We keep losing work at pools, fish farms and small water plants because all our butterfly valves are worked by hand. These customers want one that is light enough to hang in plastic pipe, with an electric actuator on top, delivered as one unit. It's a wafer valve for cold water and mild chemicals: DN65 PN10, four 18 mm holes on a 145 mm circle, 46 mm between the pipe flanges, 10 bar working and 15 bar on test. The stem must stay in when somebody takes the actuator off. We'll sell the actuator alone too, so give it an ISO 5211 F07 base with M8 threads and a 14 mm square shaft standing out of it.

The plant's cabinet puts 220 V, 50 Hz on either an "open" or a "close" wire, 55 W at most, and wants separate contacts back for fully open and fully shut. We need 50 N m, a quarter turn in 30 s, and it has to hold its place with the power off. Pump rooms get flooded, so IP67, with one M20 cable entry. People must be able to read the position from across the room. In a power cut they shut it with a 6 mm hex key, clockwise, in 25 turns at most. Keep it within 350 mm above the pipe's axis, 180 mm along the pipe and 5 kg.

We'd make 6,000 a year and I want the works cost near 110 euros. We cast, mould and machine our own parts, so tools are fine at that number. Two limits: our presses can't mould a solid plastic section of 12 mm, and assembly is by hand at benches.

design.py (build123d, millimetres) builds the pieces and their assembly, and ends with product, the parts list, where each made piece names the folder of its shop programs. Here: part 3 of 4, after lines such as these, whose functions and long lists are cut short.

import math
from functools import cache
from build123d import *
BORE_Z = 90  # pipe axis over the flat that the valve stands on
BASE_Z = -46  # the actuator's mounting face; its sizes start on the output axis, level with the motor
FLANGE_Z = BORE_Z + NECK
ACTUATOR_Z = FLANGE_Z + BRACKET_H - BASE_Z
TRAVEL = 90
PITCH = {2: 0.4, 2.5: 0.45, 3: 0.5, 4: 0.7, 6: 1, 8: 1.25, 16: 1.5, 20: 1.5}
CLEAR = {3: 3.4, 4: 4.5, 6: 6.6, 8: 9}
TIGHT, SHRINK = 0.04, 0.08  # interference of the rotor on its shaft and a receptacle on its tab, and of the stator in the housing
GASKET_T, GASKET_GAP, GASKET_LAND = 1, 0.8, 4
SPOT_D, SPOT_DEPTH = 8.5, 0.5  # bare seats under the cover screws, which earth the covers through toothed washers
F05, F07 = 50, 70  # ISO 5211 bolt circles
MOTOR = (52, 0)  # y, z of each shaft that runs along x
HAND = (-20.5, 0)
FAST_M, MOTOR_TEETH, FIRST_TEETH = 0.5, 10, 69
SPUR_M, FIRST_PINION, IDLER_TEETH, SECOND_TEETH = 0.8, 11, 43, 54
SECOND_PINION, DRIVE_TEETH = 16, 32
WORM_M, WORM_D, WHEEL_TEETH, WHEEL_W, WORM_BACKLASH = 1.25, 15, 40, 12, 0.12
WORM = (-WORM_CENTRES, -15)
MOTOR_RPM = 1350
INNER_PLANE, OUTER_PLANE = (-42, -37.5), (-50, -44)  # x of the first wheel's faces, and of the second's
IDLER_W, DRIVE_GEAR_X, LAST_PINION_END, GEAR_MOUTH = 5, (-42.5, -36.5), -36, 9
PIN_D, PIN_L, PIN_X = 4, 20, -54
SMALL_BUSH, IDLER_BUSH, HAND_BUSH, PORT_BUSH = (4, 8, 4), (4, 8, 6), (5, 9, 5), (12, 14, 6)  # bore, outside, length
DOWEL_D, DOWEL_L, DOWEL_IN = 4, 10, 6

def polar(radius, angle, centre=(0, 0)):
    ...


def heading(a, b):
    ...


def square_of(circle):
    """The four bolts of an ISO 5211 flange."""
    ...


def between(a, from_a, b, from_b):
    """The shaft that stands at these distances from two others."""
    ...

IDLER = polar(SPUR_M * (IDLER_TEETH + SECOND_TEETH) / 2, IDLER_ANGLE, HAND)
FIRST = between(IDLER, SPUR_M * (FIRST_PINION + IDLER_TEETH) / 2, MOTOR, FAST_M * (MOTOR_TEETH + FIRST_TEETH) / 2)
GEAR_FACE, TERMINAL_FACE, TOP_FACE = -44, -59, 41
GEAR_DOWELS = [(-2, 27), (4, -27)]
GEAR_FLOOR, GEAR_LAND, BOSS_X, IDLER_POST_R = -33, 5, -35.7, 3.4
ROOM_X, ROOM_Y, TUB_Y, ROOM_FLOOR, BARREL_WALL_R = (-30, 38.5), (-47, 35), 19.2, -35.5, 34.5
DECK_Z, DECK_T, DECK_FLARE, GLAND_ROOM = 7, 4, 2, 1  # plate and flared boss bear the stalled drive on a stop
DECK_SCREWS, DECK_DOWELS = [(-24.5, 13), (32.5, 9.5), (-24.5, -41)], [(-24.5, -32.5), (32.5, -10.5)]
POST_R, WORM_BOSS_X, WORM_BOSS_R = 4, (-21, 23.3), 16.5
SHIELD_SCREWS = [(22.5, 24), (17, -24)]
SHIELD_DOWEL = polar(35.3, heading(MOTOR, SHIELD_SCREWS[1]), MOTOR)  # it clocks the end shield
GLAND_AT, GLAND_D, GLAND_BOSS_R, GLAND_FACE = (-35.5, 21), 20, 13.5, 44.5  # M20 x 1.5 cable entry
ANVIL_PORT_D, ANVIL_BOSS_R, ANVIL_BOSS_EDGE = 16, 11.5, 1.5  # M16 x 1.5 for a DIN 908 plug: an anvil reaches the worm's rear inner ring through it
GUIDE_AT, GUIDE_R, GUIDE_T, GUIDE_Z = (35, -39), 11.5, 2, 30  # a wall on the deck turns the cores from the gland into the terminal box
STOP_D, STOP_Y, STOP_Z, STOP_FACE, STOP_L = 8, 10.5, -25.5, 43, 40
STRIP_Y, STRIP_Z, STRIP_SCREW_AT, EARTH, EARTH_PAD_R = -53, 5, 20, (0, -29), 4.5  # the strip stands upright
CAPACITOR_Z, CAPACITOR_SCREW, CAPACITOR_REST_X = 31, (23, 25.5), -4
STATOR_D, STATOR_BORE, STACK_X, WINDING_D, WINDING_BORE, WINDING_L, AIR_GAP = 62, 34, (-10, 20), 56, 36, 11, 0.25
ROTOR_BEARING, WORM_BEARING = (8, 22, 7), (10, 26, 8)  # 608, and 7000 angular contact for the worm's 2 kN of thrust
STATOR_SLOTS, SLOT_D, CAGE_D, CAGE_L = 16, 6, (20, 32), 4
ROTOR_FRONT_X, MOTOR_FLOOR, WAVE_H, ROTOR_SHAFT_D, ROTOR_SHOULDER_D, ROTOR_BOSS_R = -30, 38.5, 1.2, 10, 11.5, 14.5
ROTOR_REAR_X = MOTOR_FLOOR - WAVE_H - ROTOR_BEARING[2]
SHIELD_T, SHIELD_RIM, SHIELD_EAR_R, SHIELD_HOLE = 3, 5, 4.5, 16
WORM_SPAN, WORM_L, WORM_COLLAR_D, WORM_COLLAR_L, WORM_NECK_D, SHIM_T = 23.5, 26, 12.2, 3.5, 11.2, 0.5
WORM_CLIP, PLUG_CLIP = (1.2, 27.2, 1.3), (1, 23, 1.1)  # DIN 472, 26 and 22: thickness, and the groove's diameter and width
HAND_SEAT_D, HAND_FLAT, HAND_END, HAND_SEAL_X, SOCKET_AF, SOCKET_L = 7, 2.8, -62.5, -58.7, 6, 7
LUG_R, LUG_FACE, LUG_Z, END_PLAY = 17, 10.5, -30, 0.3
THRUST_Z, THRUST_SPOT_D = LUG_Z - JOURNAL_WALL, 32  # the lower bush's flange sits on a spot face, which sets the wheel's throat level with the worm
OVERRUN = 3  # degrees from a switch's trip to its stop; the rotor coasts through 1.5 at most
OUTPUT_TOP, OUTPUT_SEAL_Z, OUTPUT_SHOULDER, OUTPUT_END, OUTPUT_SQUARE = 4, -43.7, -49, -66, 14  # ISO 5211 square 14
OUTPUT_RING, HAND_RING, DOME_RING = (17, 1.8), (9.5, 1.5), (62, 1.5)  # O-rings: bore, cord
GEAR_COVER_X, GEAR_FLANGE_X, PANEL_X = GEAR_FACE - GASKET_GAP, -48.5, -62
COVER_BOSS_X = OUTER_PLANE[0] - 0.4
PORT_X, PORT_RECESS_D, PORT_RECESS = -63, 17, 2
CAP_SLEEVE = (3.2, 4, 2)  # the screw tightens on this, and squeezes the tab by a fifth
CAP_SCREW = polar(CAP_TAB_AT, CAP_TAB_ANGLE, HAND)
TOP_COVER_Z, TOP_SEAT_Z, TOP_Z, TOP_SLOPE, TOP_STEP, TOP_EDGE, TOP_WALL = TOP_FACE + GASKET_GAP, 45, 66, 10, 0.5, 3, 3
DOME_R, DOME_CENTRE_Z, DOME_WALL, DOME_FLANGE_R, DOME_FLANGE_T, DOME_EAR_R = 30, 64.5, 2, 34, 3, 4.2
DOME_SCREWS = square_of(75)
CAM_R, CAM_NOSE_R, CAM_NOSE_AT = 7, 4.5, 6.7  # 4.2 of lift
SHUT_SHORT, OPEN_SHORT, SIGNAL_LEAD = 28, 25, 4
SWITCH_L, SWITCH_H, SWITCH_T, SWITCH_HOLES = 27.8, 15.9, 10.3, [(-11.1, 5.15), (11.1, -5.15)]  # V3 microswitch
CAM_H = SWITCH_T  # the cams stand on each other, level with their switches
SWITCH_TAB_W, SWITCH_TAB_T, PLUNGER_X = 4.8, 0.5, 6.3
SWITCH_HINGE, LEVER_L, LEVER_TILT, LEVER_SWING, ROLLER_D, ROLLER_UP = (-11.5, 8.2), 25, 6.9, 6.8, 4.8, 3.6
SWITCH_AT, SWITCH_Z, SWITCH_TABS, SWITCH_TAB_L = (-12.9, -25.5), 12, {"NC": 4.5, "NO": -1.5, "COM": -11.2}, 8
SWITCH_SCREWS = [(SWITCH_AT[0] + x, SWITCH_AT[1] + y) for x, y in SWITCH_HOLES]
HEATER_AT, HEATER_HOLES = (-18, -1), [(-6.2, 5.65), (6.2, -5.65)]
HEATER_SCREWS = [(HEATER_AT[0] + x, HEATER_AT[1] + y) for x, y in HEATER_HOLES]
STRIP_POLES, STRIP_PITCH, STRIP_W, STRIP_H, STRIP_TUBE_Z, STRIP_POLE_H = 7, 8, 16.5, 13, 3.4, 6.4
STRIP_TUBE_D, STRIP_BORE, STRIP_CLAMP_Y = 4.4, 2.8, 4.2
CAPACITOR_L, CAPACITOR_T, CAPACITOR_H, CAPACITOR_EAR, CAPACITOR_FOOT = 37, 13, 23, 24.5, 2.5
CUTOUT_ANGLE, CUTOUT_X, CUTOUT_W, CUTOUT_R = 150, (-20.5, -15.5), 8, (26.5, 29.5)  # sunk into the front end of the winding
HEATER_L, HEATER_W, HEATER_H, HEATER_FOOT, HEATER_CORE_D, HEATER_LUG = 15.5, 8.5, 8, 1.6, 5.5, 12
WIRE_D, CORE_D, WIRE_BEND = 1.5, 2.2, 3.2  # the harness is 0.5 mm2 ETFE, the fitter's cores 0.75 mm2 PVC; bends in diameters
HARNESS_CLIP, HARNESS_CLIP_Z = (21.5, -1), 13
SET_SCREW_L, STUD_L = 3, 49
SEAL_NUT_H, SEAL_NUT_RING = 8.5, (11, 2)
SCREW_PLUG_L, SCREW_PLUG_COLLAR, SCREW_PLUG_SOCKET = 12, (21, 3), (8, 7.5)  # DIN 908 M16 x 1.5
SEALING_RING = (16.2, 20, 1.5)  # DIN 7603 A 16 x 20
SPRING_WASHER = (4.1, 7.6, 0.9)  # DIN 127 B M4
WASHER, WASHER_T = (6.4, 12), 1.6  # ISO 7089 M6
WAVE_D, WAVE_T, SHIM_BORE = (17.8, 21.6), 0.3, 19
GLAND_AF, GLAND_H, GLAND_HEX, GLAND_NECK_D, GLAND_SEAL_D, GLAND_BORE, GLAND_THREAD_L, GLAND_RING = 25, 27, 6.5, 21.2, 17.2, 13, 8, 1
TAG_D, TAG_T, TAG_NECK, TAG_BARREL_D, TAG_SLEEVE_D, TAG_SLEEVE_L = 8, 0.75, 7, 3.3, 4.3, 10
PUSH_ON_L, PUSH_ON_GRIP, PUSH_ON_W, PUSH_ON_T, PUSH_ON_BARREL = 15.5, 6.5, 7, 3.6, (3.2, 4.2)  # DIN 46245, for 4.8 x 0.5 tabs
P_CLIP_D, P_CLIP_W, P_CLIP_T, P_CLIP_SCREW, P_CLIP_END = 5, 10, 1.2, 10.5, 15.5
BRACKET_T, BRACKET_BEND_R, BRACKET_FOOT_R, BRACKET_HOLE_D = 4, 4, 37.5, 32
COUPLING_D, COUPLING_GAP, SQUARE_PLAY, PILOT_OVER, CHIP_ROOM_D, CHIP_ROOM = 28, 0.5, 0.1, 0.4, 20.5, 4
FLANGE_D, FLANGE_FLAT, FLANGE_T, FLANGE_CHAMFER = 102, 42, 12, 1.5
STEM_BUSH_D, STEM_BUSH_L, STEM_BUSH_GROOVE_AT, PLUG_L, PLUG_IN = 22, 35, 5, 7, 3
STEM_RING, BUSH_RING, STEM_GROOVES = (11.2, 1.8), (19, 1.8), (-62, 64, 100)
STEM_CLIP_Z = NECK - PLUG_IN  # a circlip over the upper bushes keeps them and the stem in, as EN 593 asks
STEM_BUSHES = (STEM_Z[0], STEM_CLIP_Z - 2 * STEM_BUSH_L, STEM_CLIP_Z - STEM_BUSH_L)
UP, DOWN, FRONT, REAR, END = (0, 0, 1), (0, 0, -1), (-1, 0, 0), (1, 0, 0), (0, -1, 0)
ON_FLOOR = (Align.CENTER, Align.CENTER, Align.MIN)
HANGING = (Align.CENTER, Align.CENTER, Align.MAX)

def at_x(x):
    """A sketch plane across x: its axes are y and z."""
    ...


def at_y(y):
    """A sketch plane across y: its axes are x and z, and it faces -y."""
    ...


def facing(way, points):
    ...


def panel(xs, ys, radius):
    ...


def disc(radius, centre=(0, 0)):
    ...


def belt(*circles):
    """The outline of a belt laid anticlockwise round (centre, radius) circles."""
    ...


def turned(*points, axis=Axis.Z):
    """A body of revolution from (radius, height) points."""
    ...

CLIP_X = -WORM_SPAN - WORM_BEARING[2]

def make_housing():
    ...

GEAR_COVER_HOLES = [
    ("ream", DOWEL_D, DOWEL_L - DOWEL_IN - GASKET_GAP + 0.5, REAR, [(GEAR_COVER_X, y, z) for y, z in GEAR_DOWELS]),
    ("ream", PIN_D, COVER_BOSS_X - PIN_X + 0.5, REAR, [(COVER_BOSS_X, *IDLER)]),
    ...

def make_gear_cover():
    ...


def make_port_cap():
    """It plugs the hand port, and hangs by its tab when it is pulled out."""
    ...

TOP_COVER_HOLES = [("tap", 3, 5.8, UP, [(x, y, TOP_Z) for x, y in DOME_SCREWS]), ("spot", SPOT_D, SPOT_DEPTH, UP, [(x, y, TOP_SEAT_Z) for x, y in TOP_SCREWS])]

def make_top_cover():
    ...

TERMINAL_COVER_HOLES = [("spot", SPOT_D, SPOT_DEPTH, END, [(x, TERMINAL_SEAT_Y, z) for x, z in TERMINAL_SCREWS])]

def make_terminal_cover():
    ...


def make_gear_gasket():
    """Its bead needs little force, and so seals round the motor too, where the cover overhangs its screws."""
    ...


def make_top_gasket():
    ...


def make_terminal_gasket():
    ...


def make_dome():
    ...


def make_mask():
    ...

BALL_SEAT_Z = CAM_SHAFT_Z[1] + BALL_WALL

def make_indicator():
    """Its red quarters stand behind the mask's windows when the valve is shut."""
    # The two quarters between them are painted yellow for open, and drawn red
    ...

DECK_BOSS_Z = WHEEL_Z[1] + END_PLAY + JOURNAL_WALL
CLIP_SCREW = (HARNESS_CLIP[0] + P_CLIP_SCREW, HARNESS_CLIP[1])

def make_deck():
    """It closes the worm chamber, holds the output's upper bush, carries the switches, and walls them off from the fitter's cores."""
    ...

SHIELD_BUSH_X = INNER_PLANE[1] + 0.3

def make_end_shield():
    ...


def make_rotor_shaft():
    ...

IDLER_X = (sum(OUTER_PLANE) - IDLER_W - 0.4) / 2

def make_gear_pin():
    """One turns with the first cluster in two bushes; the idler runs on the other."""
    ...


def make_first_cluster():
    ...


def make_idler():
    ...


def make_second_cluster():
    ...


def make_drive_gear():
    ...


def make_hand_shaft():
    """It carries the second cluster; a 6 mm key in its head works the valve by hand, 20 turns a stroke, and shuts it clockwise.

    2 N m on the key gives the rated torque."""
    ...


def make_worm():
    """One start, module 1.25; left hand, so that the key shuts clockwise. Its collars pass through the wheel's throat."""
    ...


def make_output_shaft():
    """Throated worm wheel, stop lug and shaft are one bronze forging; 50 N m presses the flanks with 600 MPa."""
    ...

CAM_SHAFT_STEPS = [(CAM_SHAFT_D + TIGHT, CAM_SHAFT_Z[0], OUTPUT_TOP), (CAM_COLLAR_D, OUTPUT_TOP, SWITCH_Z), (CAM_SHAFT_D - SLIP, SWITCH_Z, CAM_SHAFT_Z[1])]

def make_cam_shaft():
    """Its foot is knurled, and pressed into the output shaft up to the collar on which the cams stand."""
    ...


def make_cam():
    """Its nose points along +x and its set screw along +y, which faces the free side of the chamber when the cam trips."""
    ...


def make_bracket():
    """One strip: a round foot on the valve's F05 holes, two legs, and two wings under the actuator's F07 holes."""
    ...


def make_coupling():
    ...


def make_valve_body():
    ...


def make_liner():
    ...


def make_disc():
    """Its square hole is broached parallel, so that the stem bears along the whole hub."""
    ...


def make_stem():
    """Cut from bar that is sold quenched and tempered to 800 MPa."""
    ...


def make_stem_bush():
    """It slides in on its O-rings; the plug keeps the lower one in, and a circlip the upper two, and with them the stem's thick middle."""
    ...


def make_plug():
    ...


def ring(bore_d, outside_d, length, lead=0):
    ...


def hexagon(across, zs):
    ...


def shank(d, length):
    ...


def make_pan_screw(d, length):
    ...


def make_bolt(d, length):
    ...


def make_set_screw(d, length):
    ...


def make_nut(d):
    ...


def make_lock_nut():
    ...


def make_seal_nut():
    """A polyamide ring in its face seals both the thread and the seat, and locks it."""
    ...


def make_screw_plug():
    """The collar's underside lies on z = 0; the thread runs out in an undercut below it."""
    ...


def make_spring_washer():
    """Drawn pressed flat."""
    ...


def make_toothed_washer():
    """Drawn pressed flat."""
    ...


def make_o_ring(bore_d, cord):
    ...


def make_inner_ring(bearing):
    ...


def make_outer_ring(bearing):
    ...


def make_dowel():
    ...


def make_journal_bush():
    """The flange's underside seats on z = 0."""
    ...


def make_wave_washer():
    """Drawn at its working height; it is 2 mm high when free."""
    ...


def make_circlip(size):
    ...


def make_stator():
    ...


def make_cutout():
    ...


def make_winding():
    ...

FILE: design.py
def make_rotor_core():
    """Laminations with a die-cast cage, whose end rings stand out."""
    r, (inner, outer), (start, end) = STATOR_BORE / 2 - AIR_GAP, (d / 2 for d in CAGE_D), STACK_X
    side = [(ROTOR_SHAFT_D / 2, 0), (inner, 0), (inner + 0.5, CAGE_L), (outer - 0.5, CAGE_L), (outer, 0), (r, 0)]
    return turned(*[(x, start - z) for x, z in side], *[(x, end + z) for x, z in reversed(side)])


def make_switch():
    """V3 microswitch with side terminals."""
    tab_end = SWITCH_L / 2 + SWITCH_TAB_L
    with BuildPart() as body:
        with BuildSketch():
            RectangleRounded(SWITCH_L, SWITCH_H, 1)
            with Locations(*SWITCH_HOLES):
                Circle(3.1 / 2, mode=Mode.SUBTRACT)
        extrude(amount=SWITCH_T)
        with Locations((*SWITCH_HINGE, 1.2), (*SWITCH_HINGE, SWITCH_T - 1.2)):  # ears that hold the lever's pin
            Box(3, 2, 2.4)
        with Locations((*SWITCH_HINGE, SWITCH_T / 2)):
            Cylinder(0.8, SWITCH_T - 2, mode=Mode.SUBTRACT)
        with Locations(Location((PLUNGER_X, SWITCH_H / 2, SWITCH_T / 2), (90, 0, 0))):
            Cylinder(2, 12, mode=Mode.SUBTRACT)
        with Locations(*[(tab_end, SWITCH_TABS[tab], SWITCH_T / 2) for tab in ("NC", "NO")]):
            Box(SWITCH_TAB_L, SWITCH_TAB_T, SWITCH_TAB_W, align=(Align.MAX, Align.CENTER, Align.CENTER))
        with Locations((SWITCH_L / 2, SWITCH_TABS["COM"], SWITCH_T / 2)):
            Box(1.5 * SWITCH_TAB_L, SWITCH_TAB_T, SWITCH_TAB_W, align=(Align.MAX, Align.CENTER, Align.CENTER))
            with Locations((-1.5 * SWITCH_TAB_L, -0.25, 0)):
                Box(0.5, 4, SWITCH_TAB_W, align=(Align.MIN, Align.MIN, Align.CENTER))
    return body.part


def make_switch_lever():
    """Drawn free, about its pin."""
    with BuildPart() as lever:
        Cylinder(0.7, SWITCH_T - 2.2)
        with Locations(Rot(0, 0, LEVER_TILT)):
            with Locations((LEVER_L / 2, 0.65, 0)):
                Box(LEVER_L, 0.5, 4.4)
            with Locations((LEVER_L, 2.1, -1.95), (LEVER_L, 2.1, 1.95)):
                Box(3, ROLLER_UP - 0.2, 0.5)
            with Locations((LEVER_L, ROLLER_UP, 0)):
                Cylinder(ROLLER_D / 2, 3.2)
                Cylinder(0.8, 4.4)
        with Locations(Location((PLUNGER_X - SWITCH_HINGE[0], 2.65, 0), (90, 0, 0))):  # the plunger goes down with the lever
            Cylinder(1.5, 4, align=ON_FLOOR)
    return lever.part


def make_push_on():
    """A fully insulated receptacle along x, with the tab's tip at the origin; its barrel takes one wire or two."""
    with BuildPart() as receptacle:
        with BuildSketch(at_x(-PUSH_ON_GRIP)):
            RectangleRounded(PUSH_ON_T, PUSH_ON_W, 1)
        extrude(amount=PUSH_ON_GRIP + 2)
        Box(PUSH_ON_GRIP, SWITCH_TAB_T - TIGHT, SWITCH_TAB_W, align=(Align.MAX, Align.CENTER, Align.CENTER), mode=Mode.SUBTRACT)
        with BuildSketch(at_x(2)):
            Circle(PUSH_ON_BARREL[1] / 2)
            Circle(PUSH_ON_BARREL[0] / 2, mode=Mode.SUBTRACT)
        extrude(amount=PUSH_ON_L - PUSH_ON_GRIP - 2)
    return receptacle.part


def make_p_clip():
    """Its loop lies along y; the legs are drawn screwed together."""
    outer = P_CLIP_D / 2 + P_CLIP_T
    with BuildPart() as clip:
        with BuildSketch(Plane.XZ):
            Rectangle(P_CLIP_END, 2 * P_CLIP_T, align=(Align.MIN, Align.MIN))
            with Locations((0, outer)):
                Circle(outer)
                Circle(P_CLIP_D / 2, mode=Mode.SUBTRACT)
        extrude(amount=P_CLIP_W / 2, both=True)
        fillet(clip.edges().filter_by(Axis.Z).group_by(Axis.X)[-1], 0.4 * P_CLIP_W)
        with Locations((P_CLIP_SCREW, 0)):
            Cylinder(CLEAR[4] / 2, 2 * P_CLIP_T, align=ON_FLOOR, mode=Mode.SUBTRACT)
    return clip.part


def make_capacitor():
    with BuildPart() as case:
        extrude(panel((-CAPACITOR_L / 2, CAPACITOR_L / 2), (-CAPACITOR_T / 2, CAPACITOR_T / 2), 1), amount=CAPACITOR_H)
        with Locations((0, 0, CAPACITOR_H)):  # the resin lies below the rim
            Box(CAPACITOR_L - 3, CAPACITOR_T - 3, 1.5, align=HANGING, mode=Mode.SUBTRACT)
        with BuildSketch():
            add(belt(((0, 0), 4.5), ((CAPACITOR_EAR, 0), 4.5)))
            add(disc(4.3 / 2, (CAPACITOR_EAR, 0)), mode=Mode.SUBTRACT)
        extrude(amount=CAPACITOR_FOOT)
    return case.part


def make_heater_case():
    with BuildPart() as case:
        with BuildSketch(Plane.XZ):
            with Locations((0, HEATER_H / 2)):
                RectangleRounded(HEATER_W, HEATER_H, 1.5)
        extrude(amount=HEATER_L / 2, both=True)
        with BuildSketch():
            for x, y in HEATER_HOLES:
                add(belt(((0, y), 2.2), ((x, y), 2.2)))
            add([disc(2.2 / 2, hole) for hole in HEATER_HOLES], mode=Mode.SUBTRACT)
        extrude(amount=HEATER_FOOT)
        with Locations(Location((0, 0, HEATER_H / 2), (90, 0, 0))):
            Cylinder(HEATER_CORE_D / 2, HEATER_L, mode=Mode.SUBTRACT)
    return case.part


def make_heater():
    """The potted element, with a solder lug at each end, 2 mm or more from any earthed metal."""
    with BuildPart() as element:
        with Locations(Location((0, 0, HEATER_H / 2), (90, 0, 0))):
            Cylinder(HEATER_CORE_D / 2, HEATER_L + 1)
            Box(0.8, 2.4, 2 * HEATER_LUG)
    return element.part


def poles():
    return [((k - (STRIP_POLES - 1) / 2) * STRIP_PITCH, 0) for k in range(STRIP_POLES)]


def clamps(z):
    return [(x, side * STRIP_CLAMP_Y, z) for x, _ in poles() for side in (-1, 1)]


def make_strip():
    with BuildPart() as housing:
        Box(STRIP_POLES * STRIP_PITCH - 3, 5.1, 2.5, align=ON_FLOOR)
        with Locations(*poles()):
            Box(STRIP_PITCH - 1, STRIP_W, STRIP_POLE_H, align=ON_FLOOR)
        with Locations(*clamps(0)):
            Cylinder(3.05, STRIP_H, align=ON_FLOOR)
        with GridLocations(STRIP_PITCH, 1, STRIP_POLES - 1, 1):
            Cylinder(2.7 / 2, STRIP_H, align=ON_FLOOR, mode=Mode.SUBTRACT)
        with Locations(*[Location((x, y, STRIP_TUBE_Z), (90, 0, 0)) for x, y in poles()]):
            Cylinder(STRIP_TUBE_D / 2, STRIP_W, mode=Mode.SUBTRACT)
        with Locations(*clamps(STRIP_TUBE_Z)):
            Cylinder(2.1, STRIP_H, align=ON_FLOOR, mode=Mode.SUBTRACT)
    return housing.part


def make_strip_clamp():
    """One pole's brass tube with its two screws."""
    with BuildPart() as clamp:
        with Locations(Location((0, 0, STRIP_TUBE_Z), (90, 0, 0))):
            Cylinder(STRIP_TUBE_D / 2, STRIP_W - 4)
            Cylinder(STRIP_BORE / 2, STRIP_W, mode=Mode.SUBTRACT)
        with Locations(*[(0, side * STRIP_CLAMP_Y, STRIP_H - 1.5) for side in (-1, 1)]):
            Cylinder(2.5 / 2, STRIP_H - 1.6 - STRIP_TUBE_Z - STRIP_BORE / 2, align=HANGING)
            Cylinder(2, 1.75, align=HANGING)
            Box(4, 0.8, 0.9, align=HANGING, mode=Mode.SUBTRACT)
    return clamp.part


def make_earth_tag():
    with BuildPart() as tag:
        with BuildSketch():
            Circle(TAG_D / 2)
            Rectangle(TAG_NECK, 2.8, align=(Align.MIN, Align.CENTER))
            Circle(4.3 / 2, mode=Mode.SUBTRACT)
        extrude(amount=TAG_T)
        with BuildSketch(at_x(TAG_NECK - 0.8)), Locations((0, TAG_BARREL_D / 2)):
            Circle(TAG_SLEEVE_D / 2)
            Circle(TAG_BARREL_D / 2 - TAG_T, mode=Mode.SUBTRACT)
        extrude(amount=TAG_SLEEVE_L + 0.8)
    return tag.part

def make_gland_body():
    r, top, hole = GLAND_D / 2, 0.66 * GLAND_H, GLAND_BORE / 2 + 0.4
    with BuildPart() as body:
        add(hexagon(GLAND_AF, (GLAND_RING, GLAND_HEX)))
        add(turned((0, -GLAND_THREAD_L), (r - 0.7, -GLAND_THREAD_L), (r, 0.7 - GLAND_THREAD_L), (r, GLAND_HEX), (GLAND_NECK_D / 2, GLAND_HEX), (GLAND_NECK_D / 2, top), (0, top)))
        add(turned((0, -GLAND_THREAD_L), (hole, -GLAND_THREAD_L), (hole, GLAND_HEX), (GLAND_SEAL_D / 2, GLAND_HEX), (GLAND_SEAL_D / 2, top), (0, top)), mode=Mode.SUBTRACT)
    return body.part


def make_gland_seal():
    """It is shut by a skin, which the fitter pierces for the cable."""
    inner, outer, top = GLAND_BORE / 2, GLAND_SEAL_D / 2, 0.93 * GLAND_H
    return turned((0, GLAND_HEX), (outer, GLAND_HEX), (outer, 0.7 * GLAND_H), (inner + 0.7, top), (inner, top), (inner, GLAND_HEX + 1.5), (0, GLAND_HEX + 1.5))


def make_gland_nut():
    low, mouth, waist = GLAND_HEX + 1, GLAND_BORE / 2 + 0.7, 0.7 * GLAND_H
    with BuildPart() as nut:
        add(hexagon(GLAND_AF, (low, 0.64 * GLAND_H)))
        with BuildSketch(Plane.XZ):
            with BuildLine():
                RadiusArc((0.48 * GLAND_AF, waist), (mouth + 0.5, GLAND_H), -0.42 * GLAND_AF)
                Polyline((mouth + 0.5, GLAND_H), (0, GLAND_H), (0, low), (0.48 * GLAND_AF, low), (0.48 * GLAND_AF, waist))
            make_face()
        revolve(axis=Axis.Z)
        add(turned((0, low), (GLAND_NECK_D / 2, low), (GLAND_NECK_D / 2, 0.67 * GLAND_H), (GLAND_SEAL_D / 2, waist), (mouth, 0.93 * GLAND_H), (mouth, GLAND_H), (0, GLAND_H)), mode=Mode.SUBTRACT)
    return nut.part


# ================================================================ where the pieces stand
ACTUATOR, VALVE = Pos(0, 0, ACTUATOR_Z), Pos(0, 0, BORE_Z)


def on_shaft(centre, x=0, angle=0):
    """A place on one of the shafts that run along x."""
    return ACTUATOR * Pos(x, *centre) * Plane.YZ.location * Rot(0, 0, angle)


def on_actuator(way, *points):
    return [ACTUATOR * place for place in facing(way, points)]


def meshed(a, teeth_a, angle_a, b, teeth_b):
    """The angle at which a gear on shaft b meshes with one on shaft a."""
    way = heading(a, b)
    return way + 180 + (((way - angle_a) * teeth_a / 360) % 1 + 0.5) * 360 / teeth_b


SECOND_ANGLE = meshed(WORM, DRIVE_TEETH, 0, HAND, SECOND_PINION)
IDLER_TURN = meshed(HAND, SECOND_TEETH, SECOND_ANGLE, IDLER, IDLER_TEETH)
FIRST_ANGLE = meshed(IDLER, IDLER_TEETH, IDLER_TURN, FIRST, FIRST_PINION)
ROTOR_ANGLE = meshed(FIRST, FIRST_TEETH, FIRST_ANGLE, MOTOR, MOTOR_TEETH)
RATIO = WHEEL_TEETH * DRIVE_TEETH / SECOND_PINION * SECOND_TEETH / FIRST_PINION * FIRST_TEETH / MOTOR_TEETH

# From the deck up; the travel cams are the top two, where a key reaches them over the rim. The rollers stand at 270 degrees.
SWITCHES = ["close signal", "open signal", "open travel", "close travel"]
CAM_ANGLES = [270 + SHUT_SHORT - SIGNAL_LEAD, 270 - TRAVEL - OPEN_SHORT + SIGNAL_LEAD, 270 - TRAVEL - OPEN_SHORT, 270 + SHUT_SHORT]
WIRED_TABS = [(tab, k) for k in range(len(SWITCHES)) for tab in SWITCH_TABS if tab != "NC" or "travel" in SWITCHES[k]]
SWITCH_MID = [SWITCH_Z + (k + 0.5) * SWITCH_T for k in range(len(SWITCHES))]
LEVER_PIN = (SWITCH_AT[0] + SWITCH_HINGE[0], SWITCH_AT[1] + SWITCH_HINGE[1])


def pressed(nose_angle):
    """How far a cam's nose has turned its lever."""
    if abs(nose_angle - 270) > TRAVEL / 2:
        return 0
    roller = between(LEVER_PIN, math.hypot(LEVER_L, ROLLER_UP), polar(CAM_NOSE_AT, nose_angle), CAM_NOSE_R + ROLLER_D / 2)
    return LEVER_TILT + math.degrees(math.atan2(ROLLER_UP, LEVER_L)) - heading(LEVER_PIN, roller)


CAMS = [ACTUATOR * Location((0, 0, z - CAM_H / 2), angle) for z, angle in zip(SWITCH_MID, CAM_ANGLES)]
STRIP = ACTUATOR * Location((0, STRIP_Y, STRIP_Z), (90, 0, -90))
GLAND_PLACE = on_actuator(REAR, (GLAND_FACE, *GLAND_AT))[0]
GEAR_SPOTS, TERMINAL_SPOTS, TOP_SPOTS = (on_actuator(way, *mouths) for holes in (GEAR_COVER_HOLES, TERMINAL_COVER_HOLES, TOP_COVER_HOLES) for kind, _, _, way, mouths in holes if kind == "spot")
STOP_PLACES = on_actuator(REAR, *[(STOP_FACE, side * STOP_Y, STOP_Z) for side in (1, -1)])
CAPACITOR_X = CAPACITOR_SCREW[0] - CAPACITOR_EAR
GASKET_OVER = (GASKET_T - GASKET_GAP) / 2
NUT_SEAT = FLANGE_Z - FLANGE_T + 0.12
BUSH_GROOVES = [z + at for z in STEM_BUSHES for at in (STEM_BUSH_GROOVE_AT, STEM_BUSH_L - STEM_BUSH_GROOVE_AT)] + [PLUG_IN + PLUG_L / 2 - BORE_Z]


def tab_tip(tab, k):
    return SWITCH_AT[0] + SWITCH_L / 2 + SWITCH_TAB_L * (tab != "COM"), SWITCH_AT[1] + SWITCH_TABS[tab], SWITCH_MID[k]


def wire(colour, *corners, d=WIRE_D):
    """A wire in the actuator, bent round each of its corners."""
    points = [Vector(x, y, z + ACTUATOR_Z) for x, y, z in corners]
    ways = [(b - a).normalized() for a, b in zip(points, points[1:])]
    through = [(points[0], ways[0])]
    for point, before, after in zip(points[1:], ways, ways[1:]):
        reach = WIRE_BEND * d * math.tan(math.radians(before.get_angle(after)) / 2)
        through += [(point - before * reach, before), (point + after * reach, after)]
    through.append((points[-1], ways[-1]))
    through = [stop for stop, last in zip(through, [None, *through]) if not last or (stop[0] - last[0]).length > 0.5]
    return {"d": d, "finish": f"{colour} plastic", "through": [["frame", [round(v, 2) for v in at], [round(v, 3) for v in way]] for at, way in through]}


POLE_Y, POLE_Z = STRIP_Y - STRIP_TUBE_Z, [STRIP_Z - x for x, _ in poles()]


def pole(k, x):
    """From x into the clamp of pole k; the harness takes the side toward -x."""
    return [(at, POLE_Y, POLE_Z[k - 1]) for at in (x, math.copysign(STRIP_CLAMP_Y, x))]


def harness():
    def tab(name, k, x, half=0):
        """From x into a receptacle; two wires share a barrel, one in each half."""
        tip, y, z = tab_tip(name, k)
        return [(at, y + half * (WIRE_D + 0.1) / 2, z) for at in (x, tip + 3)]

    def link(k):
        return tab("NO", k, 23, 1)[::-1] + tab("NO", k + 1, 23, 1)

    def rising(name, k, x, half, start):
        """Up from the height start, and into a receptacle."""
        ends = tab(name, k, x, half)
        return (*ends[0][:2], start), *ends

    def behind(x, y, z):
        """From the harness's window along the back of the switches."""
        return (x, POLE_Y, z), (x, y, z)

    def clipped(dx, dz):
        return [(HARNESS_CLIP[0] + dx, HARNESS_CLIP[1] + side * (P_CLIP_W / 2 + 5), HARNESS_CLIP_Z + P_CLIP_D / 2 + P_CLIP_T + dz) for side in (1, -1)]

    def winding(x, z=15):
        return x, MOTOR[0] - math.sqrt((WINDING_D / 2) ** 2 - z**2), z

    def capacitor(dx, top):
        return [(CAPACITOR_X + dx, CAPACITOR_SCREW[1], z) for z in (CAPACITOR_Z + CAPACITOR_H - 1.5, top)]

    cut_y, cut_z = polar(CUTOUT_R[1], CUTOUT_ANGLE, MOTOR)
    link_y, link_z = polar(WINDING_D / 2 + 0.3, CUTOUT_ANGLE - 6, MOTOR)
    cut_x, heater_z, wall, earth_y = sum(CUTOUT_X) / 2, DECK_Z + DECK_T + HEATER_H / 2, ROOM_X[0] + 1.7, STRIP_Y - TAG_BARREL_D / 2
    lugs = [HEATER_AT[1] + side * (HEATER_LUG - 0.5) for side in (-1, 1)]
    return [
        wire("blue", *pole(1, -25)[::-1], (-25, -44, POLE_Z[0]), (wall, -36, POLE_Z[0]), (wall, 2, POLE_Z[0]), (cut_x, 14, 20), (cut_x, cut_y + 0.8, cut_z + 1.4)),
        wire("blue", (CUTOUT_X[1], link_y, link_z), (STACK_X[0] - 1, link_y, link_z)),
        wire("blue", *pole(1, -12)[::-1], (-26.5, POLE_Y, 22), (-26.5, -44, 20), (wall, -36, 18), (wall, lugs[0], heater_z), (HEATER_AT[0] - 0.4, lugs[0], heater_z)),
        wire("red", *pole(2, -14)[::-1], (-14, -44.5, POLE_Z[1]), (-2, -44.5, 32), (15.5, -44.5, 38), *tab("COM", 3, 15.5)),
        wire("black", *pole(3, -17)[::-1], *behind(-17, -42, 24), (0, -42, 28), (17.5, -42, 28), *tab("COM", 2, 17.5)),
        wire("white", *pole(4, -20)[::-1], *behind(-20, -40.2, 26), (0, -40.2, 33), (12, -42, 33), (23, -42, 37), (23, -32, 37), *tab("NO", 1, 23, -1)),
        wire("white", *link(0)),
        wire("brown", *pole(5, -22)[::-1], *behind(-22, -42, 18), (15.5, -42, 18), *tab("COM", 1, 15.5)),
        wire("grey", *pole(6, -24)[::-1], *behind(-24, -44.5, 15), (0, -44.5, 15), (17.5, -44.5, 27), *tab("COM", 0, 17.5)),
        wire("green", *pole(7, -23)[::-1], (-23, earth_y, EARTH[1]), (EARTH[0] - TAG_NECK - 3, earth_y, EARTH[1])),
        wire("red", winding(-13.5), (-13.5, 16.3, 15), (HARNESS_CLIP[0] + 1, 16.3, 15), *clipped(1, -1.3), *rising("NC", 3, 26, -1, 20)),
        wire("black", winding(-11.2), (-11.2, 18, 16.5), (HARNESS_CLIP[0] - 1.6, 18, 16.5), *clipped(-1.6, 0.5), *rising("NC", 2, 23, -1, 22)),
        wire("red", *capacitor(9, 57.5), (HARNESS_CLIP[0] + 1.6, 11, 57.5), *clipped(1.6, 0.5), *rising("NC", 3, 26, 1, 28)),
        wire("black", *capacitor(-9, 57.5), (HARNESS_CLIP[0] - 1.5, 9, 57.5), *clipped(0, 1.6), *rising("NC", 2, 23, 1, 27)),
        wire("orange", *link(2)),
        wire("orange", (HEATER_AT[0], lugs[1], heater_z), (HEATER_AT[0], 16.3, 12.5), (HARNESS_CLIP[0] - 1, 16.3, 12.5), *clipped(-1, -1.3), (24, -24.5, 15), (26, -24.5, 32), *rising("NO", 3, 26, -1, 40)),
    ]


def field_cores():
    """The fitter's seven cores, from the gland's seal to the strip; the cable outside is left off"""
    cores = []
    for k, (colour, across, up, out, x) in enumerate((
            ("blue", 1, 1, 0, 16), ("red", 2, 0, 0, 16), ("black", 1, -1, -3, 16), ("white", -1, -1, -3, 22), ("brown", 0, 0, 1, 26), ("grey", -2, 0, 0, 29), ("green", -1, 1, 4, 33)), 1):
        y, z, turn = GLAND_AT[0] + across * 1.2, GLAND_AT[1] + up * 2.1, GUIDE_AT[0] - GUIDE_R / 2 - across * 1.2
        cores.append(wire(colour, (GLAND_FACE + GLAND_HEX, y, z), (turn, y, z), (turn, POLE_Y - out, z), *pole(k, x), d=CORE_D))
    return cores


def copies(name, *numbers):
    return [f"{name}-{n}" for n in numbers]


def each(name, count):
    return copies(name, *range(1, count + 1))


def put(what, way=None, travel=0, **more):
    return {"put": what if isinstance(what, list) else [what], **({"from": list(way), "travel": travel} if way else {}), **more}


def group(name, *steps):
    return {"group": name, "steps": list(steps)}


def made(name, material, finish, **more):
    return {name: {"folder": name.lower().replace(" ", "_"), "material": material, "finish": finish, **more}}


def bought(what, material=None, finish=None, grams=None, **more):
    return {key: value for key, value in {"bought": what, "material": material, "finish": finish, "grams": grams, **more}.items() if value}


def cover_screws(name, way, travel):
    """Each goes in with its toothed washer on it."""
    return [step for k in range(1, 5) for step in (group(f"{name} screw {k}".lower(), put(f"{name} screw-{k}"), put(f"{name} washer-{k}", [-v for v in way], 13)), put(f"@{name} screw {k}".lower(), way, travel))]


def shaft_joint(name, centre):
    return {"name": name, "type": "hinge", "on": "frame", "moves": name, "at": [sum(INNER_PLANE) / 2, centre[0], ACTUATOR_Z + centre[1]], "axis": [1, 0, 0]}


if __name__ == "__main__":
    cover_screw, short_screw, small_screw = make_pan_screw(4, 12), make_pan_screw(4, 10), make_pan_screw(3, 8)
    washer, toothed_washer, lock_nut, stem_clip = ring(*WASHER, WASHER_T), make_toothed_washer(), make_lock_nut(), make_circlip(PLUG_CLIP)
    dowel, pin, journal_bush, small_bush = make_dowel(), make_gear_pin(), make_journal_bush(), ring(*SMALL_BUSH, 0.2)
    cam, cam_screw, switch, lever = make_cam(), make_set_screw(3, SET_SCREW_L), make_switch(), make_switch_lever()
    stem_bush, stem_ring, bush_ring, clamp = make_stem_bush(), make_o_ring(*STEM_RING), make_o_ring(*BUSH_RING), make_strip_clamp()
    upper_bolt, lower_bolt, stop_screw = make_bolt(8, 16), make_bolt(6, 30), make_set_screw(STOP_D, STOP_L)
    stud, stud_nut, strip_screw, heater_screw = shank(3, STUD_L), make_nut(3), make_pan_screw(2.5, 12), make_pan_screw(2, 5)
    push_on, stub_screw = make_push_on(), make_pan_screw(4, 8)
    seal_nut, nut_ring = make_seal_nut(), ring(STOP_D, *SEAL_NUT_RING)
    rotor_inner, rotor_outer = make_inner_ring(ROTOR_BEARING), make_outer_ring(ROTOR_BEARING)
    worm_inner, worm_outer = make_inner_ring(WORM_BEARING), make_outer_ring(WORM_BEARING)

    assembly = Compound(children=[
        VALVE * make_valve_body(),  # Valve body-1
        VALVE * make_liner(),  # Liner-1
        VALVE * make_disc(),  # Disc-1
        VALVE * make_stem(),  # Stem-1
        *[VALVE * Pos(0, 0, z) * stem_ring for z in STEM_GROOVES],  # Stem O-ring
        *[VALVE * Pos(0, 0, z) * stem_bush for z in STEM_BUSHES],  # Stem bush
        *[VALVE * Pos(0, 0, z) * bush_ring for z in BUSH_GROOVES],  # Bush O-ring
        Pos(0, 0, PLUG_IN) * make_plug(),  # Plug-1
        Pos(0, 0, PLUG_IN - PLUG_CLIP[0]) * stem_clip,  # Plug circlip-1
        VALVE * Pos(0, 0, STEM_CLIP_Z) * stem_clip,  # Stem circlip-1
        Pos(0, 0, FLANGE_Z) * make_bracket(),  # Bracket-1
        Pos(0, 0, FLANGE_Z + COUPLING_GAP) * make_coupling(),  # Coupling-1
        *[Pos(x, y, FLANGE_Z + BRACKET_T + WASHER_T) * lower_bolt for x, y in square_of(F05)],  # Flange bolt
        *[Pos(x, y, z) * washer for z in (FLANGE_Z + BRACKET_T, NUT_SEAT - WASHER_T) for x, y in square_of(F05)],  # Flange washer
        *[place * lock_nut for place in facing(DOWN, [(x, y, NUT_SEAT - WASHER_T) for x, y in square_of(F05)])],  # Flange nut
        *[place * upper_bolt for place in on_actuator(DOWN, *[(x, y, BASE_Z - BRACKET_T) for x, y in square_of(F07)])],  # Base bolt
        ACTUATOR * make_housing(),  # Housing-1
        on_shaft(MOTOR) * make_stator(),  # Stator-1
        on_shaft(MOTOR) * make_winding(),  # Winding-1
        on_shaft(MOTOR) * make_cutout(),  # Thermal cut-out-1
        on_shaft(MOTOR) * make_rotor_core(),  # Rotor-1
        on_shaft(MOTOR, 0, ROTOR_ANGLE) * make_rotor_shaft(),  # Rotor shaft-1
        *[on_shaft(MOTOR, x) * rotor_inner for x in (ROTOR_FRONT_X, ROTOR_REAR_X)],  # Rotor bearing inner ring
        *[on_shaft(MOTOR, x) * rotor_outer for x in (ROTOR_FRONT_X, ROTOR_REAR_X)],  # Rotor bearing outer ring
        on_shaft(MOTOR, MOTOR_FLOOR - WAVE_H) * make_wave_washer(),  # Wave washer-1
        ACTUATOR * make_end_shield(),  # End shield-1
        *[place * short_screw for place in on_actuator(FRONT, *[(GEAR_FLOOR - SHIELD_T, y, z) for y, z in SHIELD_SCREWS])],  # Shield screw
        on_shaft(FIRST, 0, FIRST_ANGLE) * make_first_cluster(),  # First cluster gear-1
        *[on_shaft(centre, PIN_X) * pin for centre in (FIRST, IDLER)],  # Gear pin
        *[on_shaft(FIRST, x) * small_bush for x in (SHIELD_BUSH_X, COVER_BOSS_X - SMALL_BUSH[2])],  # Cluster bush
        on_shaft(IDLER, 0, IDLER_TURN) * make_idler(),  # Idler gear-1
        on_shaft(IDLER, IDLER_X + (IDLER_W - IDLER_BUSH[2]) / 2) * ring(*IDLER_BUSH, 0.2),  # Idler bush-1
        on_shaft(HAND, 0, SECOND_ANGLE) * make_second_cluster(),  # Second cluster gear-1
        on_shaft(HAND, 0, SECOND_ANGLE) * make_hand_shaft(),  # Hand shaft-1
        on_shaft(HAND, HAND_SEAL_X) * make_o_ring(*HAND_RING),  # Hand shaft O-ring-1
        on_shaft(HAND, BOSS_X) * ring(*HAND_BUSH, 0.2),  # Hand shaft bush-1
        on_shaft(HAND, COVER_BOSS_X - PORT_BUSH[2]) * ring(*PORT_BUSH, 0.2),  # Port bush-1
        on_shaft(WORM) * make_drive_gear(),  # Drive gear-1
        on_shaft(WORM) * make_worm(),  # Worm-1
        *[on_shaft(WORM, x) * worm_inner for x in (CLIP_X, WORM_SPAN)],  # Worm bearing inner ring
        *[on_shaft(WORM, x) * worm_outer for x in (CLIP_X, WORM_SPAN)],  # Worm bearing outer ring
        on_shaft(WORM, -CLIP_X) * ring(SHIM_BORE, WORM_BEARING[1] - 0.2, SHIM_T),  # Shim-1
        on_shaft(WORM, CLIP_X - WORM_CLIP[0]) * make_circlip(WORM_CLIP),  # Circlip-1
        on_shaft(WORM, GLAND_FACE) * ring(*SEALING_RING),  # Sealing ring-1
        on_shaft(WORM, GLAND_FACE + SEALING_RING[2]) * make_screw_plug(),  # Screw plug-1
        ACTUATOR * make_output_shaft(),  # Worm wheel shaft-1
        ACTUATOR * Pos(0, 0, OUTPUT_SEAL_Z) * make_o_ring(*OUTPUT_RING),  # Output O-ring-1
        *[place * journal_bush for place in on_actuator(UP, (0, 0, THRUST_Z)) + on_actuator(DOWN, (0, 0, DECK_BOSS_Z))],  # Output bush
        ACTUATOR * make_deck(),  # Deck-1
        *[place * dowel for place in on_actuator(UP, *[(x, y, DECK_Z - DOWEL_IN) for x, y in DECK_DOWELS]) + on_actuator(FRONT, *[(GEAR_FACE + DOWEL_IN, y, z) for y, z in GEAR_DOWELS], (GEAR_FLOOR - SHIELD_T + DOWEL_L, *SHIELD_DOWEL))],  # Dowel
        *[ACTUATOR * Pos(x, y, DECK_Z + DECK_T) * short_screw for x, y in DECK_SCREWS],  # Deck screw
        *[place * Pos(0, 0, LUG_FACE + STOP_L - STOP_FACE) * stop_screw for place in STOP_PLACES],  # Stop screw
        *[place * seal_nut for place in STOP_PLACES],  # Stop nut
        *[place * nut_ring for place in STOP_PLACES],  # Stop nut ring
        ACTUATOR * make_cam_shaft(),  # Cam shaft-1
        *[place * cam for place in CAMS],  # Cam
        *[place * Location((0, CAM_SHAFT_STEPS[-1][0] / 2 + SET_SCREW_L, CAM_H / 2), (-90, 0, 0)) * cam_screw for place in CAMS],  # Cam screw
        *[ACTUATOR * Pos(*SWITCH_AT, z - SWITCH_T / 2) * switch for z in SWITCH_MID],  # Limit switch
        *[ACTUATOR * Location((*LEVER_PIN, z), -pressed(angle)) * lever for z, angle in zip(SWITCH_MID, CAM_ANGLES)],  # Switch lever
        *[ACTUATOR * Pos(x, y, DECK_Z + 0.5 + STUD_L) * stud for x, y in SWITCH_SCREWS],  # Switch stud
        *[ACTUATOR * Pos(x, y, SWITCH_MID[-1] + SWITCH_T / 2) * stud_nut for x, y in SWITCH_SCREWS],  # Switch nut
        *[ACTUATOR * Pos(tab_tip(*tab)) * push_on for tab in WIRED_TABS],  # Push-on receptacle
        ACTUATOR * Pos(*HARNESS_CLIP, HARNESS_CLIP_Z) * make_p_clip(),  # Harness clip-1
        ACTUATOR * Pos(*CLIP_SCREW, HARNESS_CLIP_Z + 2 * P_CLIP_T) * stub_screw,  # Clip screw-1
        ACTUATOR * Pos(*HEATER_AT, DECK_Z + DECK_T) * make_heater(),  # Heater-1
        ACTUATOR * Pos(*HEATER_AT, DECK_Z + DECK_T) * make_heater_case(),  # Heater case-1
        *[ACTUATOR * Pos(x, y, DECK_Z + DECK_T + HEATER_FOOT) * heater_screw for x, y in HEATER_SCREWS],  # Heater screw
        ACTUATOR * Pos(CAPACITOR_X, CAPACITOR_SCREW[1], CAPACITOR_Z) * make_capacitor(),  # Capacitor-1
        ACTUATOR * Pos(*CAPACITOR_SCREW, CAPACITOR_Z + CAPACITOR_FOOT) * stub_screw,  # Capacitor screw-1
        STRIP * make_strip(),  # Terminal strip-1
        *[STRIP * Pos(x, y) * clamp for x, y in poles()],  # Terminal
        *[STRIP * Pos(side * STRIP_SCREW_AT, 0, STRIP_POLE_H) * strip_screw for side in (-1, 1)],  # Strip screw
        ACTUATOR * Location((EARTH[0], STRIP_Y, EARTH[1]), (90, 0, 180)) * make_earth_tag(),  # Earth terminal-1
        ACTUATOR * Location((EARTH[0], STRIP_Y - TAG_T, EARTH[1]), (90, 0, 0)) * make_spring_washer(),  # Earth washer-1
        ACTUATOR * Location((EARTH[0], STRIP_Y - TAG_T - SPRING_WASHER[2], EARTH[1]), (90, 0, 0)) * stub_screw,  # Earth screw-1
        GLAND_PLACE * make_gland_body(),  # Gland body-1
        GLAND_PLACE * ring(GLAND_D + 0.2, GLAND_AF, GLAND_RING),  # Gland washer-1
        GLAND_PLACE * make_gland_seal(),  # Gland seal-1
        GLAND_PLACE * make_gland_nut(),  # Gland nut-1
        on_shaft((0, 0), GEAR_COVER_X - GASKET_OVER) * make_gear_gasket(),  # Gear gasket-1
        ACTUATOR * make_gear_cover(),  # Gear cover-1
        *[place * Pos(0, 0, -SPOT_DEPTH) * toothed_washer for place in GEAR_SPOTS],  # Gear cover washer
        *[place * cover_screw for place in GEAR_SPOTS],  # Gear cover screw
        ACTUATOR * make_port_cap(),  # Port cap-1
        on_actuator(FRONT, (PORT_X, *CAP_SCREW))[0] * ring(*CAP_SLEEVE),  # Cap sleeve-1
        on_actuator(FRONT, (PORT_X - CAP_SLEEVE[2], *CAP_SCREW))[0] * small_screw,  # Cap screw-1
        ACTUATOR * at_y(TERMINAL_FACE + GASKET_OVER).location * make_terminal_gasket(),  # Terminal gasket-1
        ACTUATOR * make_terminal_cover(),  # Terminal cover-1
        *[place * Pos(0, 0, -SPOT_DEPTH) * toothed_washer for place in TERMINAL_SPOTS],  # Terminal cover washer
        *[place * cover_screw for place in TERMINAL_SPOTS],  # Terminal cover screw
        ACTUATOR * Pos(0, 0, TOP_FACE - GASKET_OVER) * make_top_gasket(),  # Top gasket-1
        ACTUATOR * make_top_cover(),  # Top cover-1
        *[place * Pos(0, 0, -SPOT_DEPTH) * toothed_washer for place in TOP_SPOTS],  # Top cover washer
        *[place * short_screw for place in TOP_SPOTS],  # Top cover screw
        ACTUATOR * make_indicator(),  # Indicator-1
        ACTUATOR * Pos(0, 0, BALL_SEAT_Z) * small_screw,  # Indicator screw-1
        ACTUATOR * make_mask(),  # Mask-1
        ACTUATOR * Pos(0, 0, TOP_Z - 0.4 * DOME_RING[1]) * make_o_ring(*DOME_RING),  # Dome O-ring-1
        ACTUATOR * make_dome(),  # Dome-1
        *[ACTUATOR * Pos(x, y, TOP_Z + DOME_FLANGE_T) * small_screw for x, y in DOME_SCREWS],  # Dome screw
    ])

    PAINT, PVC, STAINLESS = "#d4d6d2 paint", "#3a3f48 plastic", "stainless steel"
    MOTOR_KIT = "frameless reversible capacitor induction motor 62 x 30, 4 poles, 220 V 50 Hz, 14 W, 0.25 A, 0.1 N m"
    SWITCH = "lever microswitch V3, roller lever 25 mm, side terminals, 5 A 250 V"
    HEATER = "aluminium-housed resistor 24 kohm against condensation, 220 V 2 W"
    STRIP_KIT = "terminal strip, 7 poles, 2.5 mm2, 450 V, 24 A"
    GLAND = "cable gland M20 x 1.5, cable 7 to 13 mm, nylon, IP68, with blind seal"
    SEAL_NUT = "sealing lock nut M8 with a polyamide ring, 13 x 8.5"
    ANGULAR = "angular contact ball bearing 7000, 10 x 26 x 8"
    BRONZE, LINED, HARD = "sintered bronze SINT-A50, oil-soaked", "mild steel strip with sintered bronze and PTFE lining", "hardened steel, 60 HRC"

    product = {
        "name": "HF-05 electric actuator on a DN65 wafer butterfly valve",
        "yearly": 6000,
        "pieces": {
            **made("Valve body", "PVC", PVC),
            **made("Liner", "rubber EPDM", "black rubber"),
            **made("Disc", "PVC", PVC),
            **made("Stem", "stainless steel 420", STAINLESS),
            **made("Stem bush", "acetal (POM)", "black plastic"),
            **made("Plug", "acetal (POM)", "black plastic"),
            **made("Bracket", "structural steel S355", "zinc steel"),
            **made("Coupling", "free-cutting steel 11SMnPb30", "zinc steel"),
            **made("Housing", "aluminium A380", PAINT, threads=[
                {"male": False, "d": STOP_D, "pitch": PITCH[STOP_D], "from": [STOP_FACE, y, STOP_Z], "to": [DECK_SCREWS[1][0] - POST_R, y, STOP_Z]} for y in (-STOP_Y, STOP_Y)]),
            **made("Gear cover", "aluminium A380", PAINT),
            **made("Top cover", "aluminium A380", PAINT),
            **made("Terminal cover", "aluminium A380", PAINT),
            **made("Deck", "aluminium A380", "aluminium"),
            **made("End shield", "aluminium A380", "aluminium"),
            **made("Gear gasket", "rubber NBR", "black rubber"),
            **made("Top gasket", "rubber NBR", "black rubber"),
            **made("Terminal gasket", "rubber NBR", "black rubber"),
            **made("Port cap", "rubber NBR", "black rubber"),
            **made("Dome", "PC", "clear"),
            **made("Mask", "ABS", "black plastic"),
            **made("Indicator", "ABS", "#d0201c plastic"),
            **made("Rotor shaft", "alloy steel 42CrMo4", "steel"),
            **made("Gear pin", "steel C45", "ground steel"),
            **made("First cluster gear", "sintered steel", "steel"),
            **made("Idler gear", "steel C45", "steel"),
            **made("Second cluster gear", "sintered steel", "steel"),
            **made("Drive gear", "steel C45", "steel"),
            **made("Hand shaft", "alloy steel 42CrMo4", "steel"),
            **made("Worm", "alloy steel 42CrMo4", "steel"),
            **made("Worm wheel shaft", "phosphor bronze", "bronze"),
            **made("Cam shaft", "free-cutting steel 11SMnPb30", "zinc steel"),
            **made("Cam", "sintered steel", "steel"),
            "Stator": bought(MOTOR_KIT, "laminated silicon steel", "steel", 375),
            "Winding": bought(MOTOR_KIT, "copper, varnished", "copper", 190),
            "Rotor": bought(MOTOR_KIT, "laminated silicon steel with an aluminium cage", "steel", 165),
            "Thermal cut-out": bought("thermal cut-out 130 C, self-resetting, 250 V 2.5 A", "steel in a polyester sleeve", "white plastic", 0.6),
            "Capacitor": bought("motor run capacitor 1.2 uF 450 V, 37 x 23 x 13, foot, leads", "abs filled with film and resin", "black plastic", 16),
            "Heater": bought(HEATER, "ceramic, wire-wound and potted", "black", 1.2),
            "Heater case": bought(HEATER, "aluminium", "gold", 1.8),
            "Limit switch": bought(SWITCH, "pbt", "black plastic", 6.1),
            "Switch lever": bought(SWITCH, "stainless steel 304", STAINLESS, 0.84),
            "Terminal strip": bought(STRIP_KIT, "pa6", "white plastic", 6.2),
            "Terminal": bought(STRIP_KIT, "brass", "brass", 1.35),
            "Earth terminal": bought("crimp ring terminal M4, 0.5-1.5 mm2", "copper, tinned", "tin", 0.64),
            "Push-on receptacle": bought("crimp push-on receptacle 4.8 x 0.5, fully insulated, 0.5-1.5 mm2", "brass, tinned, in a nylon sleeve", "red plastic", 0.7),
            "Harness clip": bought("nylon P-clip for a 5 mm bundle, 10 wide, hole M4", "pa6", "white plastic", 0.5),
            "Gland body": bought(GLAND, "pa6", "light grey", 6.5, threads=[{"male": True, "d": GLAND_D, "pitch": PITCH[GLAND_D], "from": [0, 0, GLAND_RING], "to": [0, 0, -GLAND_THREAD_L]}]),
            "Gland washer": bought(GLAND, "rubber NBR", "black", 0.2),
            "Gland seal": bought(GLAND, "rubber NBR", "black", 2.1),
            "Gland nut": bought(GLAND, "pa6", "light grey", 4.2),
            "Stop nut": bought(SEAL_NUT, "zinc steel", "zinc steel", 5.5, threads=[
                {"male": False, "d": STOP_D, "pitch": PITCH[STOP_D], "from": [0, 0, SEAL_NUT_RING[1]], "to": [0, 0, SEAL_NUT_H]}]),

            "Stop nut ring": bought(SEAL_NUT, "pa6", "white plastic", 0.1),
            "Screw plug": bought("screw plug DIN908 M16x1.5, steel, hexagon socket 8", "mild steel S235", "zinc steel", 22.3, threads=[
                {"male": True, "d": ANVIL_PORT_D, "pitch": PITCH[ANVIL_PORT_D], "from": [0, 0, -1.5 * PITCH[ANVIL_PORT_D]], "to": [0, 0, -SCREW_PLUG_L]}]),
            "Sealing ring": bought("flat sealing ring DIN 7603 16 x 20 x 1.5, aluminium, for M16", "aluminium, annealed", "aluminium", 0.43),
            "Earth washer": bought("spring lock washer M4, DIN 127 B, 4.1 x 7.6 x 0.9", "stainless spring steel 301", STAINLESS, 0.22),
            **{f"{cover} cover washer": bought("toothed lock washer M4, DIN 6797 A, 4.3 x 8 x 0.5", "stainless spring steel 301", STAINLESS, 0.1) for cover in ("Gear", "Terminal", "Top")},
            "Cap sleeve": bought("spacer tube M3 x 2, bore 3.2, outside 4, stainless", "stainless steel 304", STAINLESS, 0.07),
            "Rotor bearing inner ring": bought("BEARING 608"),
            "Rotor bearing outer ring": bought("BEARING 608"),
            "Worm bearing inner ring": bought(ANGULAR, "bearing steel 100Cr6", "ground steel", 5),
            "Worm bearing outer ring": bought(ANGULAR, "bearing steel 100Cr6", "ground steel", 14),
            "Wave washer": bought("wave spring washer for bearing 608, 21.6 x 17.8 x 0.3, 30 N", "spring steel", "bright steel", 0.28, flexible=True),
            "Circlip": bought("bore circlip DIN 472 26 x 1.2, groove 27.2 x 1.3", "spring steel", "blackened spring steel", 1.6),
            **{name: bought("bore circlip DIN 472 22 x 1, groove 23 x 1.1, stainless", "stainless spring steel 301", STAINLESS, 1) for name in ("Plug circlip", "Stem circlip")},
            "Shim": bought("shim ring 19 x 26 x 0.5, steel, DIN 988", "steel strip, cold rolled", "steel", 0.9),  # picked to take up the worm's end play
            "Cluster bush": bought("sintered bronze bush 4 x 8 x 4", BRONZE, "bronze", 1),
            "Idler bush": bought("sintered bronze bush 4 x 8 x 6", BRONZE, "bronze", 1.5),
            "Hand shaft bush": bought("sintered bronze bush 5 x 9 x 5", BRONZE, "bronze", 1.5),
            "Port bush": bought("wrapped composite bush 12 x 14 x 6", LINED, "tin-plated steel", 1.8),
            "Output bush": bought("flanged composite bush 20 x 23 x 11.5, flange 30", LINED, "tin-plated steel", 12),
            "Dowel": bought("hardened dowel pin 4 m6 x 10, steel, ISO 8734", HARD, "ground steel", 0.98),
            **{name: bought(f"ORING {size[0]}x{size[1]}", f"rubber {grade}") for name, size, grade in (
                ("Stem O-ring", STEM_RING, "EPDM"), ("Bush O-ring", BUSH_RING, "EPDM"), ("Output O-ring", OUTPUT_RING, "NBR"),
                ("Hand shaft O-ring", HAND_RING, "NBR"), ("Dome O-ring", DOME_RING, "NBR"))},
            # The base bolts, the switch studs and the shield, deck and cam screws go in with threadlocker.
            **{name: bought(size, "stainless steel 304", STAINLESS) for size, names in {
                "ISO4017 M8x16": ["Base bolt"], "ISO4017 M6x30": ["Flange bolt"], "ISO7089 M6": ["Flange washer"],
                "ISO7040 M6": ["Flange nut"], f"ISO4026 M{STOP_D}x{STOP_L}": ["Stop screw"], f"ISO4026 M3x{SET_SCREW_L}": ["Cam screw"],
                "ISO7045 M4x12": ["Gear cover screw", "Terminal cover screw"], "ISO7045 M4x10": ["Top cover screw", "Deck screw", "Shield screw"],
                "ISO7045 M4x8": ["Capacitor screw", "Clip screw", "Earth screw"], "ISO7045 M3x8": ["Dome screw", "Cap screw", "Indicator screw"],
                f"ROD M3x{STUD_L}": ["Switch stud"], "ISO4032 M3": ["Switch nut"], "ISO7045 M2.5x12": ["Strip screw"], "ISO7045 M2x5": ["Heater screw"]}.items() for name in names},
        },
        "bodies": {
            "frame": ["Valve body-1"],
            "output": ["Worm wheel shaft-1", "Output O-ring-1", "Cam shaft-1", *each("Cam", 4), *each("Cam screw", 4), "Indicator-1", "Indicator screw-1",
                       "Coupling-1", "Stem-1", *each("Stem O-ring", 3), "Disc-1"],
            "worm": ["Worm-1", "Drive gear-1", *each("Worm bearing inner ring", 2)],
            "hand shaft": ["Hand shaft-1", "Second cluster gear-1", "Hand shaft O-ring-1"],
            "idler": ["Idler gear-1", "Idler bush-1"],
            "first cluster": ["First cluster gear-1", "Gear pin-1"],
            "rotor": ["Rotor shaft-1", "Rotor-1", *each("Rotor bearing inner ring", 2)],
            **{name: [f"Switch lever-{k + 1}"] for k, name in enumerate(SWITCHES)},
        },
        "joins": [
            ["Plug circlip-1", "Valve body-1", "snap"], ["Stem circlip-1", "Valve body-1", "snap"], ["Circlip-1", "Housing-1", "snap"],
            *[[f"Push-on receptacle-{n}", f"Limit switch-{k + 1}", "press"] for n, (_, k) in enumerate(WIRED_TABS, 1)],
            ["Stator-1", "Housing-1", "press"],  # shrunk in, with the housing at 150 C
            ["Thermal cut-out-1", "Winding-1", "glue"],  # laced to the winding and varnished with it
            ["Rotor-1", "Rotor shaft-1", "press"], ["Cam shaft-1", "Worm wheel shaft-1", "press"],
            *[[ring_, "Rotor shaft-1", "press"] for ring_ in each("Rotor bearing inner ring", 2)],
            *[[ring_, "Worm-1", "press"] for ring_ in each("Worm bearing inner ring", 2)],
            # Retaining compound holds these in place; where there is torque, a flat carries it.
            ["Gear pin-1", "First cluster gear-1", "glue"], ["Gear pin-2", "Housing-1", "glue"],
            ["Second cluster gear-1", "Hand shaft-1", "glue"], ["Drive gear-1", "Worm-1", "glue"],
            # The bushes are sold oversize for an H7 seat, and drawn as pressed in
            *[[part, "Housing-1", "press"] for part in ("Hand shaft bush-1", "Output bush-1", *each("Dowel", 5))],
            ["Cluster bush-1", "End shield-1", "press"], ["Cluster bush-2", "Gear cover-1", "press"], ["Port bush-1", "Gear cover-1", "press"],
            ["Output bush-2", "Deck-1", "press"], ["Idler bush-1", "Idler gear-1", "press"],
        ],
        "joints": [
            # The motor runs the valve from 0 to 90 degrees, and the hand key on to the stops; cams and stop screws trim each end by 2 degrees.
            {"name": "valve", "type": "hinge", "on": "frame", "moves": "output", "at": [0, 0, ACTUATOR_Z + WORM[1]], "axis": [0, 0, 1], "range": [-OVERRUN, TRAVEL + OVERRUN]},
            shaft_joint("worm", WORM), shaft_joint("hand shaft", HAND), shaft_joint("idler", IDLER), shaft_joint("first cluster", FIRST), shaft_joint("rotor", MOTOR),
            *[{"name": name, "type": "hinge", "on": "frame", "moves": name, "at": [*LEVER_PIN, ACTUATOR_Z + z], "axis": [0, 0, -1], "range": [-pressed(angle), LEVER_SWING - pressed(angle)]}
              for name, z, angle in zip(SWITCHES, SWITCH_MID, CAM_ANGLES)],
        ],
        "stops": [{"joint": "valve", "at": at, "between": ["Worm wheel shaft-1", screw]} for at, screw in zip((-OVERRUN, TRAVEL + OVERRUN), each("Stop screw", 2))],
        "couples": [
            {"follows": "worm", "drive": "valve", "ratio": WHEEL_TEETH, "between": ["Worm-1", "Worm wheel shaft-1"]},
            {"follows": "hand shaft", "drive": "worm", "ratio": -DRIVE_TEETH / SECOND_PINION, "between": ["Second cluster gear-1", "Drive gear-1"]},
            {"follows": "idler", "drive": "hand shaft", "ratio": -SECOND_TEETH / IDLER_TEETH, "between": ["Idler gear-1", "Second cluster gear-1"]},
            {"follows": "first cluster", "drive": "idler", "ratio": -IDLER_TEETH / FIRST_PINION, "between": ["First cluster gear-1", "Idler gear-1"]},
            {"follows": "rotor", "drive": "first cluster", "ratio": -FIRST_TEETH / MOTOR_TEETH, "between": ["Rotor shaft-1", "First cluster gear-1"]},
        ],
        "followers": [{"joint": name, "between": [f"Switch lever-{k + 1}", f"Cam-{k + 1}"], "toward": -1} for k, name in enumerate(SWITCHES)],
        # Gears and worm run in lithium EP grease. 0.1 N m x 2710 gives 73 N m at an efficiency of 0.27 (worm 0.31, spur stages 0.87), and the rated 50 down to 0.19.
        # The motor stalls at 0.15 N m, which is the peak. The locking worm holds the disc without power.
        "drives": [{"joint": "valve", "by": ["Stator-1", "Rotor-1"], "rated": 50, "peak": 110, "speed": round(MOTOR_RPM * 6 / RATIO, 1), "brake": False}],
        "tools": [{"on": "Disc-1", "at": [0, 0, BORE_Z], "payload_kg": 0}],  # it carries nothing; its load is the disc's seat and the line pressure
